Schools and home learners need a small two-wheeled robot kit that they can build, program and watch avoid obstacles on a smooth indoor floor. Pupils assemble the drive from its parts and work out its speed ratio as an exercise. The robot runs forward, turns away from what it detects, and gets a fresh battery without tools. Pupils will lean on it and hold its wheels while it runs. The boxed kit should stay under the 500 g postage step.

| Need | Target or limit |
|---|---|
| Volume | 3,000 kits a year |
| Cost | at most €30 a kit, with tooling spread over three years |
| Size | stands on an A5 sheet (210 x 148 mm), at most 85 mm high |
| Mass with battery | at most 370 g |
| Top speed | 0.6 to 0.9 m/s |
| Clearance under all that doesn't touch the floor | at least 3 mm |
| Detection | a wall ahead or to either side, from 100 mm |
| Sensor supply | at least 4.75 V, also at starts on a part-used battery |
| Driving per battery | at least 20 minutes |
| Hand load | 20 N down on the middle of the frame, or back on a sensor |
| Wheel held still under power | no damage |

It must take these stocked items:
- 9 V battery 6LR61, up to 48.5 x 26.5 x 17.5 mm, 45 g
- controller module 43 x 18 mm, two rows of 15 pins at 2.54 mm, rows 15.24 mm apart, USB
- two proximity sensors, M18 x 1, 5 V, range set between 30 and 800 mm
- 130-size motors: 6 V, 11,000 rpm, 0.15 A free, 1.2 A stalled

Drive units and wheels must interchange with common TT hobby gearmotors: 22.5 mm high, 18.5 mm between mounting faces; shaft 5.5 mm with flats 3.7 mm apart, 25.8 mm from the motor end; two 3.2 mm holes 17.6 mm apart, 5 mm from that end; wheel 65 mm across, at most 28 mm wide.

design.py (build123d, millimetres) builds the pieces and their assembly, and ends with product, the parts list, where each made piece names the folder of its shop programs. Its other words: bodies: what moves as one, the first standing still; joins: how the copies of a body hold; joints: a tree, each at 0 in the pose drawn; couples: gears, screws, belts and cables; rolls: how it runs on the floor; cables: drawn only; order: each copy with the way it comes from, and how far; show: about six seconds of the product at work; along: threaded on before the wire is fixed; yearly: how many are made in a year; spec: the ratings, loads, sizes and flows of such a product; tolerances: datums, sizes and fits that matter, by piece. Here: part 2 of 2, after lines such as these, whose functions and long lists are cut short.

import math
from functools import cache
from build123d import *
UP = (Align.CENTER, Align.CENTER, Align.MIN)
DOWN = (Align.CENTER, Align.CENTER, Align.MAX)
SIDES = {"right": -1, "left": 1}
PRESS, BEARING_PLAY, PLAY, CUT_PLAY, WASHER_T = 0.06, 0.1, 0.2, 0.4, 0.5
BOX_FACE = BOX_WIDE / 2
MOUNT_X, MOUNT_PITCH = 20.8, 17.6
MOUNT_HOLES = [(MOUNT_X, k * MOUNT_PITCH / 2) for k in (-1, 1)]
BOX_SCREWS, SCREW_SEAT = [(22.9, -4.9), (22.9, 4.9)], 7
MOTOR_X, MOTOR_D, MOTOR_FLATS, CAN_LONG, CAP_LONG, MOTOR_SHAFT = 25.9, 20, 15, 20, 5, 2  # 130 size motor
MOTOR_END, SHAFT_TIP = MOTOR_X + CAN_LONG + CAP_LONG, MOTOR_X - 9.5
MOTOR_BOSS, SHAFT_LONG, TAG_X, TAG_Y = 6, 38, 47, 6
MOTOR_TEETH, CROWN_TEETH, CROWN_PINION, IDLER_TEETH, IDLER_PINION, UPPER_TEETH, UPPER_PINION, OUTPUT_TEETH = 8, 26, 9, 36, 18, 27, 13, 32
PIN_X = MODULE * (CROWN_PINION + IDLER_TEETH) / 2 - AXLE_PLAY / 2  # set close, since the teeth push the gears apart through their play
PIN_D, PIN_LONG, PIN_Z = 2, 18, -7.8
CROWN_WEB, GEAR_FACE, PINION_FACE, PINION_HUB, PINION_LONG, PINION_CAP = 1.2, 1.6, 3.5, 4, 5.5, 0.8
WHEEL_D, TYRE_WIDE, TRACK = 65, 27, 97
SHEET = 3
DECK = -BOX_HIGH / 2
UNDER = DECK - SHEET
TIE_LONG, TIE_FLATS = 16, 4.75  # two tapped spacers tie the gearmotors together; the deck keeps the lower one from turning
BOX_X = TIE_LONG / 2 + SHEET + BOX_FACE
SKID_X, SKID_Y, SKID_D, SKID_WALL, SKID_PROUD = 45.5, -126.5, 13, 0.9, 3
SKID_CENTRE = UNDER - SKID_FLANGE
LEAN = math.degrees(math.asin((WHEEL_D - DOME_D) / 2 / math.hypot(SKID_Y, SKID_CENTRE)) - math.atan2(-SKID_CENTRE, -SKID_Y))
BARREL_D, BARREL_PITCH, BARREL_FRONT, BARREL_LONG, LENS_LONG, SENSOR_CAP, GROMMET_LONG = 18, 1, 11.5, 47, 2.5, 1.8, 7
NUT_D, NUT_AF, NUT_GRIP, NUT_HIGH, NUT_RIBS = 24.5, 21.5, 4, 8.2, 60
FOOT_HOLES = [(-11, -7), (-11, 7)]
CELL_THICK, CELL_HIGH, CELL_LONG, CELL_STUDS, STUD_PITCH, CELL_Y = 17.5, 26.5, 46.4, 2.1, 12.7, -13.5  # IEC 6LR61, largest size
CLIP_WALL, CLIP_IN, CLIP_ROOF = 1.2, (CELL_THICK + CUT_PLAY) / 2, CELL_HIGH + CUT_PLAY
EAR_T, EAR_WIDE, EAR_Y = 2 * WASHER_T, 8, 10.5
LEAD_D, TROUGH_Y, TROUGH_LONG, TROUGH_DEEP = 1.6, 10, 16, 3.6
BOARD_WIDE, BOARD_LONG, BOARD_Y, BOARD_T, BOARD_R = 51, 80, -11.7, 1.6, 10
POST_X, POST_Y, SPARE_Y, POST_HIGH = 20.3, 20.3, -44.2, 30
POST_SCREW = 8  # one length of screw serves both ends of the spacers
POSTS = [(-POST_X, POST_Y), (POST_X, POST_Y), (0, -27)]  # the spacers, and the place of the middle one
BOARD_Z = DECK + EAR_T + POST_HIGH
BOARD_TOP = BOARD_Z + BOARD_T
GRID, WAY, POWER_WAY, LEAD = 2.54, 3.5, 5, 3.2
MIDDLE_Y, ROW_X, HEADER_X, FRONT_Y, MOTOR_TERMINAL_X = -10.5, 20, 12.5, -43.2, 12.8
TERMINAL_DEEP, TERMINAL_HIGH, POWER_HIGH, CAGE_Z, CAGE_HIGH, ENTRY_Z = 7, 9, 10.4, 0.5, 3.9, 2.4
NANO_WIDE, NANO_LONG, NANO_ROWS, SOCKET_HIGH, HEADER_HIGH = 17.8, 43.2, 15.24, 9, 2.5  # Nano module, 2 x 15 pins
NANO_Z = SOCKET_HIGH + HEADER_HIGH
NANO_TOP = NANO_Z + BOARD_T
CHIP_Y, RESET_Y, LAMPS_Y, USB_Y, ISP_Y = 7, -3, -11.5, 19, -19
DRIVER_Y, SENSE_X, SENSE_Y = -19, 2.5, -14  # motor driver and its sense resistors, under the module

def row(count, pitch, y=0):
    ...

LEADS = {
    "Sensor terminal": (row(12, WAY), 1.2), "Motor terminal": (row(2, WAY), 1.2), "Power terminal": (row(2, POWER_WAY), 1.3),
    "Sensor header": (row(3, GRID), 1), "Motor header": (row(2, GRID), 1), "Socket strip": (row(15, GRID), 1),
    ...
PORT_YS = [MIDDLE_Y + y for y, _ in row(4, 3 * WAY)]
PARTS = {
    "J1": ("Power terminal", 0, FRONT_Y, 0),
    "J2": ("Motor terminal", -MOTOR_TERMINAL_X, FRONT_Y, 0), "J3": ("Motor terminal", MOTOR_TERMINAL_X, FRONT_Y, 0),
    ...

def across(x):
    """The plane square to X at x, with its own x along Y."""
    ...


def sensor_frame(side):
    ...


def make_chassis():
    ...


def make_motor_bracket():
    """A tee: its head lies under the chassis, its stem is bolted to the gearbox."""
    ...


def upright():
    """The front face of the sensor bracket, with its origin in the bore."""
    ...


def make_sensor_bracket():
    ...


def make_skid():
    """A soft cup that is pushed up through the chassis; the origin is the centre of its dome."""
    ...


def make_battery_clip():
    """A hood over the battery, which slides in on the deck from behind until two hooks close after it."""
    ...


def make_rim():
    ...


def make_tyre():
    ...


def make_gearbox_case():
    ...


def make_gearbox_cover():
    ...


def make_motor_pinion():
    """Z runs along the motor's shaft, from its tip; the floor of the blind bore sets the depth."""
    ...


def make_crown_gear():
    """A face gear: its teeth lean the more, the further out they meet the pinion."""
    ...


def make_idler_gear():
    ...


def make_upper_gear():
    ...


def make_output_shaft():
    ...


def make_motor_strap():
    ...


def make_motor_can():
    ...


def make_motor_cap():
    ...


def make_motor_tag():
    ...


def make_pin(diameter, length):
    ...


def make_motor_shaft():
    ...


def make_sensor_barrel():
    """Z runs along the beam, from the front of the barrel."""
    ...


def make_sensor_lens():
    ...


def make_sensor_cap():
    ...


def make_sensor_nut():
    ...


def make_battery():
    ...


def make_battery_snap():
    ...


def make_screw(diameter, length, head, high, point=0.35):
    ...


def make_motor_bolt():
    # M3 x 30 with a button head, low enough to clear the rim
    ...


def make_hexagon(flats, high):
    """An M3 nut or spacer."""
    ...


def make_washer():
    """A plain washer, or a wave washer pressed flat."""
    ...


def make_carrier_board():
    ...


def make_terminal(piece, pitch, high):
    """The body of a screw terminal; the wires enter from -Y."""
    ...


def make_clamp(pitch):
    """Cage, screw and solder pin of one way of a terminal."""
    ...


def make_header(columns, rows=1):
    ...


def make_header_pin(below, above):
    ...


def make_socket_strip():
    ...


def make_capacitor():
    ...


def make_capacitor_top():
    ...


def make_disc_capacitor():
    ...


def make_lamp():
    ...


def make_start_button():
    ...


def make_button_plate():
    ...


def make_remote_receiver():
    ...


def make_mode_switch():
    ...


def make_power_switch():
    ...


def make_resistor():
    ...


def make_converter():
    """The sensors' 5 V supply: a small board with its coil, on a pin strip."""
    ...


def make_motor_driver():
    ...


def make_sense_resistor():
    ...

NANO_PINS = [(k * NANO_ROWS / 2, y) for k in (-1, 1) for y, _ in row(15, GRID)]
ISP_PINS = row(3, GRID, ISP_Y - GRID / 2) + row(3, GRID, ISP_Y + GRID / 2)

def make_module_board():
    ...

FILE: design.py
def make_module_pins():
    with BuildPart() as pins:
        with Locations(NANO_PINS):
            Cone(0.9, 0.45, 0.9, align=UP)
            with Locations((0, 0, 1.4)):
                Box(0.64, 0.64, 1.4 + BOARD_T + HEADER_HIGH + 6, align=DOWN)
        with Locations(ISP_PINS):
            Box(0.64, 0.64, 8.5, align=UP)
        with Locations((0, CHIP_Y)), PolarLocations(4, 4, 45), GridLocations(0, 0.8, 1, 8):
            Box(1, 0.35, 0.7, align=UP)
        with Locations(row(4, 2.2, LAMPS_Y) + row(4, 2.2, LAMPS_Y + 3.5) + [(4.6, 1.3)]):
            Box(1.2, 2, 0.7, align=UP)
    return pins.part


def make_module_chip():
    with BuildPart() as chip:
        Box(7, 7, 1.2, rotation=(0, 0, 45), align=UP)
        chamfer(chip.edges().group_by(Axis.Z)[-1], 0.25)
    return chip.part

def make_module_usb():
    """Mini-B socket, open to +Y."""
    with BuildPart() as usb:
        Box(7.7, 9.2, 4, align=UP)
        with BuildSketch(Plane.XZ.offset(-4.6)):
            Polygon((-2.8, 0.4), (2.8, 0.4), (3.45, 2), (3.45, 3.6), (-3.45, 3.6), (-3.45, 2), align=None)
        extrude(amount=6.5, mode=Mode.SUBTRACT)
        with Locations(row(2, 3.6, 1.5)), Locations((0, 0, 4)):
            Box(1, 4, 1, mode=Mode.SUBTRACT)
        with Locations((0, -3.2, 4)):
            Box(4.5, 1, 1, mode=Mode.SUBTRACT)
        with Locations(row(5, 0.8, -5)):
            Box(0.35, 1.6, 0.5, align=UP)
        with GridLocations(0, 5.5, 1, 2):
            Box(9.8, 1.6, 0.3, align=UP)
    return usb.part


def make_module_reset():
    with BuildPart() as reset:
        Box(6, 3.6, 1.8, align=UP)
        Box(3, 1.5, 2.6, align=UP)
        Box(7.6, 0.8, 0.3, align=UP)
    return reset.part


# ---------------------------------------------------------------- assembly

BODY = Pos(Z=WHEEL_D / 2) * Rot(X=LEAN)  # the nose is down on its skids
FLIP = Rot(X=180)
GEARBOXES = [BODY * Plane((s * BOX_X, 0, 0), x_dir=(0, -1, 0), z_dir=(s, 0, 0)).location for s in SIDES.values()]
WHEELS = [box * Pos(Z=TRACK / 2 - BOX_X) for box in GEARBOXES]
BRACKETS = [BODY * sensor_frame(s) * Pos(Z=DECK) for s in SIDES.values()]
SENSORS = [bracket * upright().location for bracket in BRACKETS]
BOLT_SEATS = [box * Pos(*hole, BOX_FACE + SHEET) for box in GEARBOXES for hole in MOUNT_HOLES]
FOOT_SEATS = [bracket * Pos(*hole, -SHEET) * FLIP for bracket in BRACKETS for hole in FOOT_HOLES]  # screws and washers under the chassis
POST_SEATS = [BODY * Pos(*post, UNDER) * FLIP for post in POSTS]
CELL = BODY * Pos(0, CELL_Y, DECK + CELL_HIGH / 2) * Rot(X=-90)
NANO = BODY * Pos(0, MIDDLE_Y, BOARD_TOP)


def places(*pieces):
    return [BODY * Pos(x, y, BOARD_TOP) * Rot(Z=angle) for piece, x, y, angle in PARTS.values() if piece in pieces]


def pin_places(*pieces):
    return [place * Pos(*pin) for piece in pieces for place in places(piece) for pin in LEADS[piece][0]]


if __name__ == "__main__":
    def copies(piece, spots, local=Location()):
        return [spot * local * piece for spot in spots]

    assembly = Compound(children=[
        BODY * Pos(Z=UNDER) * make_chassis(),  # Chassis-1
        *copies(make_skid(), [BODY * Pos(s * SKID_X, SKID_Y, SKID_CENTRE) for s in SIDES.values()], Rot(Z=90)),  # Skid
        *copies(make_motor_bracket(), [BODY * across(s * (BOX_X + k * (BOX_FACE + SHEET / 2))).location * Pos(X=-MOUNT_X) for s in SIDES.values() for k in (1, -1)]),  # Motor bracket
        *copies(make_motor_bolt(), BOLT_SEATS, Pos(Z=WASHER_T)),  # Motor bolt
        *copies(make_hexagon(TIE_FLATS, TIE_LONG), [BODY * across(-TIE_LONG / 2).location * Pos(-x, z) for x, z in MOUNT_HOLES]),  # Motor nut
        *copies(make_gearbox_case(), GEARBOXES),  # Gearbox case
        *copies(make_gearbox_cover(), GEARBOXES),  # Gearbox cover
        *copies(make_screw(2, 12, 3.8, 1.66, 0.8), [box * Pos(*hole, SCREW_SEAT) for box in GEARBOXES for hole in BOX_SCREWS]),  # Gearbox screw
        *copies(make_pin(PIN_D, PIN_LONG), GEARBOXES, Pos(PIN_X, 0, PIN_Z)),  # Gear pin
        *copies(make_motor_pinion(), GEARBOXES, across(SHAFT_TIP).location),  # Motor pinion
        *copies(make_crown_gear(), GEARBOXES, Pos(X=PIN_X)),  # Crown gear
        *copies(make_idler_gear(), GEARBOXES),  # Idler gear
        *copies(make_upper_gear(), GEARBOXES, Pos(X=PIN_X)),  # Upper gear
        *copies(make_output_shaft(), GEARBOXES),  # Output shaft
        *copies(make_motor_can(), GEARBOXES),  # Motor can
        *copies(make_motor_cap(), GEARBOXES),  # Motor cap
        *copies(make_motor_tag(), [box * Pos(TAG_X, k * TAG_Y, -MOTOR_FLATS / 2) for box in GEARBOXES for k in (-1, 1)]),  # Motor tag
        *copies(make_motor_shaft(), GEARBOXES, across(SHAFT_TIP).location),  # Motor shaft
        *copies(make_motor_strap(), GEARBOXES),  # Motor strap
        *copies(make_rim(), WHEELS),  # Rim
        *copies(make_tyre(), WHEELS),  # Tyre
        *copies(make_sensor_bracket(), BRACKETS),  # Sensor bracket
        *copies(make_washer(), FOOT_SEATS + POST_SEATS + BOLT_SEATS),  # Wave washer
        *copies(make_screw(3, 12, 5.6, 2.4), FOOT_SEATS, Pos(Z=WASHER_T)),  # Bracket screw
        *copies(make_hexagon(5.5, 2.4), [b * Pos(*hole, SHEET) * Rot(Z=30) for b in BRACKETS for hole in FOOT_HOLES]),  # Bracket nut
        *copies(make_sensor_barrel(), SENSORS, Pos(Z=BARREL_FRONT)),  # Sensor barrel
        *copies(make_sensor_lens(), SENSORS, Pos(Z=BARREL_FRONT)),  # Sensor lens
        *copies(make_sensor_cap(), SENSORS, Pos(Z=BARREL_FRONT - BARREL_LONG)),  # Sensor cap
        *copies(make_sensor_nut(), [s * seat for s in SENSORS for seat in (Location(), Pos(Z=-SHEET) * FLIP)]),  # Sensor nut
        BODY * Pos(Z=DECK) * make_battery_clip(),  # Battery clip-1
        CELL * make_battery(),  # Battery-1
        CELL * Pos(Z=CELL_LONG) * make_battery_snap(),  # Battery snap-1
        *copies(make_washer(), [BODY * Pos(*POSTS[2], DECK + z) for z in (0, WASHER_T)]),  # Washer
        *copies(make_hexagon(5, POST_HIGH), [BODY * Pos(*post, DECK + EAR_T) for post in POSTS]),  # Spacer
        *copies(make_screw(3, POST_SCREW, 5.6, 2.4), POST_SEATS, Pos(Z=WASHER_T)),  # Spacer screw
        *copies(make_screw(3, POST_SCREW, 5.6, 2.4), [BODY * Pos(*post, BOARD_TOP) for post in POSTS[:2]]),  # Board screw
        BODY * Pos(*POSTS[2], BOARD_TOP) * make_screw(3, POST_SCREW, 5.6, 2.4),  # Middle board screw-1
        BODY * Pos(Z=BOARD_Z) * make_carrier_board(),  # Carrier board-1
        *copies(make_terminal("Sensor terminal", WAY, TERMINAL_HIGH), places("Sensor terminal")),  # Sensor terminal
        *copies(make_terminal("Motor terminal", WAY, TERMINAL_HIGH), places("Motor terminal")),  # Motor terminal
        *copies(make_terminal("Power terminal", POWER_WAY, POWER_HIGH), places("Power terminal")),  # Power terminal
        *copies(make_clamp(WAY), pin_places("Sensor terminal")),  # Sensor terminal clamp
        *copies(make_clamp(WAY), pin_places("Motor terminal")),  # Motor terminal clamp
        *copies(make_clamp(POWER_WAY), pin_places("Power terminal")),  # Power terminal clamp
        *copies(make_header(3), places("Sensor header")),  # Sensor header
        *copies(make_header(2), places("Motor header")),  # Motor header
        *copies(make_header_pin(LEAD, 8.8), pin_places("Sensor header", "Motor header")),  # Header pin
        *copies(make_socket_strip(), places("Socket strip")),  # Socket strip
        *copies(make_capacitor(), places("Capacitor")),  # Capacitor
        *copies(make_capacitor_top(), places("Capacitor"), Pos(Z=7.7)),  # Capacitor top
        *copies(make_disc_capacitor(), places("Disc capacitor")),  # Disc capacitor
        *copies(make_lamp(), places("Lamp")),  # Lamp
        *copies(make_start_button(), places("Start button")),  # Start button
        *copies(make_button_plate(), places("Start button"), Pos(Z=3.3)),  # Button plate
        *copies(make_remote_receiver(), places("Remote receiver")),  # Remote receiver
        *copies(make_mode_switch(), places("Mode switch")),  # Mode switch
        *copies(make_power_switch(), places("Power switch")),  # Power switch
        *copies(make_resistor(), places("Resistor")),  # Resistor
        *copies(make_converter(), places("Converter")),  # Converter
        BODY * Pos(0, DRIVER_Y, BOARD_TOP) * make_motor_driver(),  # Motor driver-1
        *copies(make_sense_resistor(), [BODY * Pos(k * SENSE_X, SENSE_Y, BOARD_TOP) for k in (-1, 1)]),  # Sense resistor
        NANO * Pos(Z=NANO_Z) * make_module_board(),  # Module board-1
        *copies(make_header(15), places("Socket strip"), Pos(Z=SOCKET_HIGH)),  # Module header
        NANO * Pos(Z=NANO_TOP) * make_module_pins(),  # Module pins-1
        NANO * Pos(0, CHIP_Y, NANO_TOP) * make_module_chip(),  # Module chip-1
        NANO * Pos(0, USB_Y, NANO_TOP) * make_module_usb(),  # Module USB socket-1
        NANO * Pos(0, RESET_Y, NANO_TOP) * make_module_reset(),  # Module reset button-1
        NANO * Pos(0, ISP_Y, NANO_TOP) * make_header(3, 2),  # Module ISP header-1
    ])


def spot(x, y, z):
    return list((BODY * Pos(x, y, z)).position)


def way(x, y, z):
    return list((Rot(X=LEAN) * Pos(x, y, z)).position)


def names(piece, first, last):
    return [f"{piece}-{k}" for k in range(first, last + 1)]


def pair(piece, n):
    """The two copies that belong to side n: 1 is the right, 2 the left."""
    return names(piece, 2 * n - 1, 2 * n)


def put(copies, direction=(0, 0, 1), travel=30):
    return {"put": copies, "from": way(*direction), "travel": travel}


def cable(diameter, colour, *points):
    near = [(points[max(k - 1, 0)], points[min(k + 1, len(points) - 1)]) for k in range(len(points))]
    return {"d": diameter, "finish": colour, "through": [["frame", spot(*p), way(*(Vector(b) - Vector(a)).normalized())] for p, (a, b) in zip(points, near)]}


def made(folder, material, finish, **more):
    return {"folder": folder, "material": material, "finish": finish, **more}


def unit(name, **parts):
    return {part.replace("_", " "): {"bought": name, "finish": finish, "material": material, "grams": grams} for part, (finish, material, grams) in parts.items()}


YELLOW, GREEN, BLACK = "#f8d818 plastic", "#43ad4e plastic", "black plastic"
pieces = {
    "Chassis": made("chassis", "acrylic", "#e0142a plastic"),
    "Motor bracket": made("motor_bracket", "acrylic", "clear"),
    "Sensor bracket": made("sensor_bracket", "acrylic", "clear"),
    "Skid": made("skid", "LDPE", "#f6e6ea plastic"),
    "Battery clip": made("battery_clip", "ABS", BLACK, flexible=True),
    "Rim": made("rim", "ABS", YELLOW),
    "Tyre": made("tyre", "rubber NR", "black rubber"),
    "Gearbox case": made("gearbox_case", "ABS", YELLOW),
    "Gearbox cover": made("gearbox_cover", "ABS", YELLOW),
    "Motor strap": made("motor_strap", "TPU", "clear", flexible=True),
    "Motor pinion": made("motor_pinion", "acetal (POM)", "white plastic"),
    "Crown gear": made("crown_gear", "PA6", "white plastic"),
    "Idler gear": made("idler_gear", "acetal (POM)", "white plastic"),
    "Upper gear": made("upper_gear", "PA6", "white plastic"),
    "Output shaft": made("output_shaft", "acetal (POM)", "white plastic"),
    "Carrier board": made("carrier_board", "FR4", "#d81e26 plastic"),
    "Gear pin": {"bought": f"ISO2338 {PIN_D}x{PIN_LONG}"}, "Gearbox screw": {"bought": "TAPPING 2x12"},
    "Motor bolt": {"bought": "ISO7380 M3x30", "finish": "zinc steel"}, "Bracket screw": {"bought": "ISO7045 M3x12"},
    "Spacer screw": {"bought": f"ISO7045 M3x{POST_SCREW}"}, "Board screw": {"bought": f"ISO7045 M3x{POST_SCREW}"},
    "Middle board screw": {"bought": f"ISO7045 M3x{POST_SCREW}", "finish": "blackened steel"},
    "Bracket nut": {"bought": "ISO4032 M3"},
    "Washer": {"bought": "ISO7089 M3"}, "Wave washer": {"bought": "DIN137 M3"},
    **unit("hexagon spacer M3 x 30, tapped through", Spacer=("nickel", "brass C360", 3.8)),
    **unit("hexagon coupling spacer M3 x 16, 4.75 across flats, tapped through", Motor_nut=("nickel", "brass C360", 1.7)),
    **unit("DC motor, size 130, 6 V 1 W, 11000 rpm, knurled shaft", Motor_can=("zinc steel", "steel DC01", 14.5), Motor_cap=(BLACK, "PA6", 1.5),
           Motor_tag=("copper", "copper", 0.01), Motor_shaft=("steel", "steel C45", 0.9)),
    **unit("infrared proximity sensor M18 x 1, 5 V, NPN 100 mA, 3 to 80 cm", Sensor_barrel=("#ffa812 plastic", "ABS", 11),
           Sensor_lens=("#2a1a30 plastic", "PC", 0.6), Sensor_cap=(BLACK, "ABS", 0.8)),
    **unit("ribbed nut M18 x 1", Sensor_nut=(BLACK, "ABS", 1.5)),
    **unit("9 V battery PP3 (6LR61)", Battery=("#9a9aa4 paint", "steel DC01", 45)),
    **unit("PP3 battery snap with leads", Battery_snap=(BLACK, "PVC", 2)),
    **unit("screw terminal, 12 ways, 3.5 mm", Sensor_terminal=(GREEN, "PA6", 2), Sensor_terminal_clamp=("tin", "brass C260", 0.3)),
    **unit("screw terminal, 2 ways, 3.5 mm", Motor_terminal=("#62bd80 plastic", "PA6", 0.4), Motor_terminal_clamp=("tin", "brass C260", 0.3)),
    **unit("screw terminal, 2 ways, 5 mm", Power_terminal=("#62bd80 plastic", "PA6", 0.6), Power_terminal_clamp=("tin", "brass C260", 0.5)),
    **unit("pin header 2.54 mm", Sensor_header=(BLACK, "PBT-GF30", 0.07), Motor_header=(BLACK, "PBT-GF30", 0.05), Header_pin=("tin", "brass C260", 0.04)),

    **unit("socket strip 1 x 15, 2.54 mm", Socket_strip=(BLACK, "PBT-GF30", 1.3)),
    **unit("electrolytic capacitor 100 uF 16 V", Capacitor=("#2b2230 plastic", "aluminium 1050-H14", 0.4), Capacitor_top=("aluminium", "aluminium 1050-H14", 0.01)),
    **unit("ceramic capacitor 100 nF", Disc_capacitor=("#e8601c paint", "ceramic", 0.1)),
    **unit("LED 3 mm yellow, 2 V 20 mA", Lamp=("#dcd23c plastic", "PC", 0.1)),
    **unit("tactile switch 6 x 6", Start_button=(BLACK, "PA6", 0.2), Button_plate=("tin", "steel DC01", 0.05)),
    **unit("infrared remote receiver 38 kHz, 5 V", Remote_receiver=(BLACK, "PC", 0.3)),
    **unit("DIP switch, 2 ways", Mode_switch=("#e8505a plastic", "PBT-GF30", 0.5)),
    **unit("slide switch, 1 pole, 30 V 2 A", Power_switch=(BLACK, "PBT-GF30", 0.3)),
    **unit("resistor 1 k, 0.25 W", Resistor=("#e0c090 paint", "ceramic", 0.1)),
    **unit("step-up and step-down converter, 5 V within 4%, 0.5 A, from 2.7 to 11.8 V", Converter=("#2a6494 paint", "FR4", 0.8)),
    **unit("dual motor driver, 2.7 to 10.8 V, current limit at 0.2 V over sense resistor", Motor_driver=("#3c3c40 plastic", "bakelite", 0.1)),
    **unit("chip resistor 0.47 ohm, 0.25 W", Sense_resistor=("#3c3c40 paint", "ceramic", 0.01)),
    **unit("Nano controller module, ATmega328P, 5 V", Module_board=("#2a6494 paint", "FR4", 2.5), Module_header=(BLACK, "PBT-GF30", 0.3),
           Module_pins=("tin", "brass C260", 1.8), Module_chip=("#3c3c40 plastic", "bakelite", 0.2), Module_USB_socket=("nickel", "brass C260", 0.7),
           Module_reset_button=("#dcdcd0 plastic", "PA6", 0.1), Module_ISP_header=(BLACK, "PBT-GF30", 0.1)),
}

for piece, male, diameter, pitch, length in (("Spacer", False, 3, 0.5, POST_HIGH), ("Motor nut", False, 3, 0.5, TIE_LONG),
                                             ("Sensor nut", False, BARREL_D, BARREL_PITCH, NUT_HIGH), ("Sensor barrel", True, BARREL_D, BARREL_PITCH, -BARREL_LONG)):
    pieces[piece]["threads"] = [{"male": male, "d": diameter, "pitch": pitch, "from": [0, 0, 0], "to": [0, 0, length]}]

# The board's leaded parts, and the copies that are soldered to it
TERMINALS = [names(f"{kind} terminal", 1, count) + names(f"{kind} terminal clamp", 1, count * len(LEADS[f"{kind} terminal"][0]))
             for kind, count in (("Sensor", 2), ("Motor", 2), ("Power", 1))]
HEADERS = names("Sensor header", 1, 8) + names("Motor header", 1, 2) + names("Header pin", 1, 28)
SMALL_PARTS = [*names("Socket strip", 1, 2), *names("Capacitor", 1, 2), *names("Disc capacitor", 1, 2), *names("Lamp", 1, 3),
               *names("Resistor", 1, 2), "Start button-1", "Remote receiver-1", "Mode switch-1", "Power switch-1",
               "Converter-1", "Motor driver-1", *names("Sense resistor", 1, 2)]
NANO_PARTS = [f"Module {part}-1" for part in ("board", "pins", "chip", "USB socket", "reset button", "ISP header")] + names("Module header", 1, 2)
LEADED = SMALL_PARTS + [copy for group in TERMINALS + [HEADERS] for copy in group if " clamp" in copy or " pin" in copy]

bodies, joints, couples, cables = {"frame": ["Chassis-1"]}, [], [], []
joins = [[copy, "Carrier board-1", "solder"] for copy in LEADED]
joins += [["Module pins-1", strip, "press"] for strip in names("Socket strip", 1, 2)]  # plugged into spring contacts, and comes out by hand
joins += [[f"Header pin-{3 * k + 2}", f"Sensor header-{k + 1}", "press"] for k in range(8)]
joins += [[f"Header pin-{25 + 2 * k}", f"Motor header-{k + 1}", "press"] for k in range(2)]
joins += [["Battery-1", "Battery clip-1", "snap"], ["Battery snap-1", "Battery-1", "press"]]  # sprung press studs
order = [put(["Chassis-1"]), put(names("Skid", 1, 2), (0, 0, -1)), put(names("Motor bracket", 1, 4), (0, 0, -1), 40)]
last_steps = []
ENTRY = BOARD_TOP + ENTRY_Z
for n, (side, s) in enumerate(SIDES.items(), 1):
    out, beam = (s, 0, 0), Plane(sensor_frame(s) * upright().location).z_dir
    case, cover, pinion, crown, idler, upper, shaft, rim, tyre, strap = (f"{piece}-{n}" for piece in (
        "Gearbox case", "Gearbox cover", "Motor pinion", "Crown gear", "Idler gear", "Upper gear", "Output shaft", "Rim", "Tyre", "Motor strap"))
    bodies |= {f"{side} motor": [f"Motor shaft-{n}", pinion], f"{side} crown": [crown], f"{side} idler": [idler], f"{side} upper": [upper],
               f"{side} wheel": [shaft, rim, tyre]}
    joins += [[pinion, f"Motor shaft-{n}", "press"], [rim, shaft, "press"], [case, cover, "press"], [f"Skid-{n}", "Chassis-1", "snap"],
              [tyre, rim, "press"],  # stretched over the flanges onto its seats
              [strap, case, "snap"], [strap, cover, "snap"]]  # stretched and hooked over the lugs
    for name, x, y, axis in (("motor", s * BOX_X, -MOTOR_X, (0, s, 0)), ("crown", s * BOX_X, -PIN_X, (1, 0, 0)), ("idler", s * BOX_X, 0, (1, 0, 0)),
                             ("upper", s * BOX_X, -PIN_X, (1, 0, 0)), ("wheel", s * BOX_X, 0, (1, 0, 0))):
        joints.append({"name": f"{side} {name}", "type": "hinge", "on": "frame", "moves": f"{side} {name}", "at": spot(x, y, 0), "axis": way(*axis)})
    for follows, drive, teeth, wheel_teeth, between in (("crown", "motor", MOTOR_TEETH, CROWN_TEETH, [crown, pinion]),
                                                        ("idler", "crown", CROWN_PINION, IDLER_TEETH, [idler, crown]),
                                                        ("upper", "idler", IDLER_PINION, UPPER_TEETH, [upper, idler]),
                                                        ("wheel", "upper", UPPER_PINION, OUTPUT_TEETH, [shaft, upper])):
        couples.append({"follows": f"{side} {follows}", "drive": f"{side} {drive}", "ratio": -teeth / wheel_teeth, "between": between})
    order += [
        {"group": f"{side} gearmotor", "steps": [
            put([case], out), *[put([copy], out) for copy in (f"Gear pin-{n}", crown, idler, upper, shaft, cover)], put(pair("Gearbox screw", n), out),
            {"group": f"{side} motor", "steps": [put([f"Motor can-{n}", f"Motor cap-{n}", f"Motor shaft-{n}", *pair("Motor tag", n)]), put([pinion], (0, 1, 0))]},
            put([f"@{side} motor"], (0, -1, 0)), put([strap], (0, -1, 0))]},
        put([f"@{side} gearmotor"], travel=40), *[put(names("Motor nut", 1, 2), travel=40)] * (n == 1),
        put(names("Wave washer", 6 + 2 * n, 7 + 2 * n), out), put(pair("Motor bolt", n), out, 35),
        put([f"Sensor bracket-{n}"]), put(pair("Wave washer", n), (0, 0, -1)), put(pair("Bracket screw", n), (0, 0, -1)), put(pair("Bracket nut", n), travel=35),
        put([f"Sensor nut-{2 * n}"], -beam, 20), put([f"Sensor {part}-{n}" for part in ("barrel", "lens", "cap")], beam, 65),
        put([f"Sensor nut-{2 * n - 1}"], beam)]
    last_steps += [{"group": f"{side} wheel", "steps": [put([rim], out), put([tyre], out, 40)]}, put([f"@{side} wheel"], out)]

    tail = (BODY.inverse() * SENSORS[n - 1] * Pos(Z=BARREL_FRONT - BARREL_LONG - SENSOR_CAP - GROMMET_LONG)).position
    sheath = (s * 23, -37.5, 14.3)
    run = [(-2.6, -83, 9.5), (-3.2, -70.8, 12.3), (-7, -59, 13), (-14.4, -46, 13.8)] if s < 0 else [(3.2, -85, 6.8), (4.3, -73, 8.2), (4.6, -60, 10), (12, -46, 13.5)]
    cables.append(cable(4, "black rubber", tuple(tail), *run, sheath))
    for k, colour in enumerate(("#1c8ee0 plastic", "#a8704c plastic", BLACK)):  # minus, plus, signal
        y = PORT_YS[0] + (k - 1) * WAY
        cables.append(cable(1.7, colour, sheath, (s * (26.4 + k / 3), -34.5 + 2 * k, 16.5), (s * 27.2, y - 1.5, ENTRY - 1.5), (s * 23.8, y, ENTRY), (s * ROW_X, y, ENTRY)))
    for k, colour in ((1, "#f0405c plastic"), (-1, "#d8664c plastic")):  # motor leads
        x, tag = s * MOTOR_TERMINAL_X - k * WAY / 2, (s * (BOX_X - MOTOR_FLATS / 2 - 1.7), -TAG_X, k * TAG_Y)
        loop = [(s * 6.5, -55.3, 18), (s * 6, -50, 10)] if k > 0 else [(s * 3, -56, 17), (s * 1.2, -53.5, 7), (s * 4, -51.5, -2)]
        cables.append(cable(1.6, colour, (x, FRONT_Y, ENTRY), (x, FRONT_Y - 4, ENTRY), (x - s * 2.5, -52.5, ENTRY - 0.8), *loop, tag))
    x, snap_y = s * POWER_WAY / 2, CELL_Y + CELL_LONG + CELL_STUDS + 1  # battery leads, one over the other in the clip's trough
    trough, z = CLIP_IN + CLIP_WALL + LEAD_D / 2, DECK + CLIP_ROOF + CLIP_WALL - TROUGH_DEEP + (n - 0.5) * LEAD_D
    cables.append(cable(LEAD_D, "#f03c30 plastic" if s > 0 else BLACK, (x, FRONT_Y, ENTRY), (x, FRONT_Y - 4, ENTRY), (x / 2, -52.6, ENTRY - 1), (x / 2, -52.6, 17.3),
                        (3 + s, -42, 16.5), (12.2, -27, z + 0.5), (12.2, -15, z), *[(trough, TROUGH_Y + d, z) for d in (-TROUGH_LONG - 2, -TROUGH_LONG, 0, 2)],
                        (14.5, 30, z - 4), (12, 38, 1.5 + s), (6, snap_y, 1.5 + s)))

order += [
    put(["Battery clip-1"], (0, 1, 0), 60), put(["Washer-1"], travel=35), put(["Washer-2"], travel=35), put(names("Spacer", 1, 3), travel=40),
    put(names("Wave washer", 5, 7), (0, 0, -1)), put(names("Spacer screw", 1, 3), (0, 0, -1)),
    {"group": "carrier", "steps": [put(["Carrier board-1"]), *[put(group) for group in TERMINALS], put(HEADERS),
                                   put(SMALL_PARTS + names("Capacitor top", 1, 2) + ["Button plate-1"])]},
    put(["@carrier"]), put(["Board screw-1", "Board screw-2", "Middle board screw-1"]), put(NANO_PARTS), *last_steps,
    put(["Battery-1"], (0, 1, 0), 60), put(["Battery snap-1"], (0, 1, 0))]

RATIO = CROWN_TEETH * IDLER_TEETH * UPPER_TEETH * OUTPUT_TEETH / (MOTOR_TEETH * CROWN_PINION * IDLER_PINION * UPPER_PINION)
product = {
    "name": "Two-wheel obstacle-avoiding robot",
    "yearly": 3000,
    "pieces": pieces, "bodies": bodies, "joins": joins, "joints": joints, "couples": couples, "cables": cables, "order": order,
    "rolls": {"along": [0, -1, 0], "wheels": [["right wheel", "Tyre-1"], ["left wheel", "Tyre-2"]], "driven_by": "right wheel"},
    "show": [{"light": True, "seconds": 1},
             {"move": {"right motor": 360 * RATIO, "left motor": 360 * RATIO}, "seconds": 3, "steady": True},
             {"move": {"right motor": 0, "left motor": 0}, "seconds": 2.5, "steady": True}],
    "tolerances": {"Motor pinion": {"features": [{"at": [0, 0, PINION_FACE / 2], "d": MOTOR_SHAFT - PRESS, "size": [-0.035, 0.035]}]}},  # the bore is tight at both limits
    "spec": {"volts": 9, "watts": 3, "size": [183, 124, 72], "grams": 330,
             "loads": [{"joint": f"{side} wheel", "newton_metres": 0.1} for side in SIDES]},  # a wheel held still against its motor
}
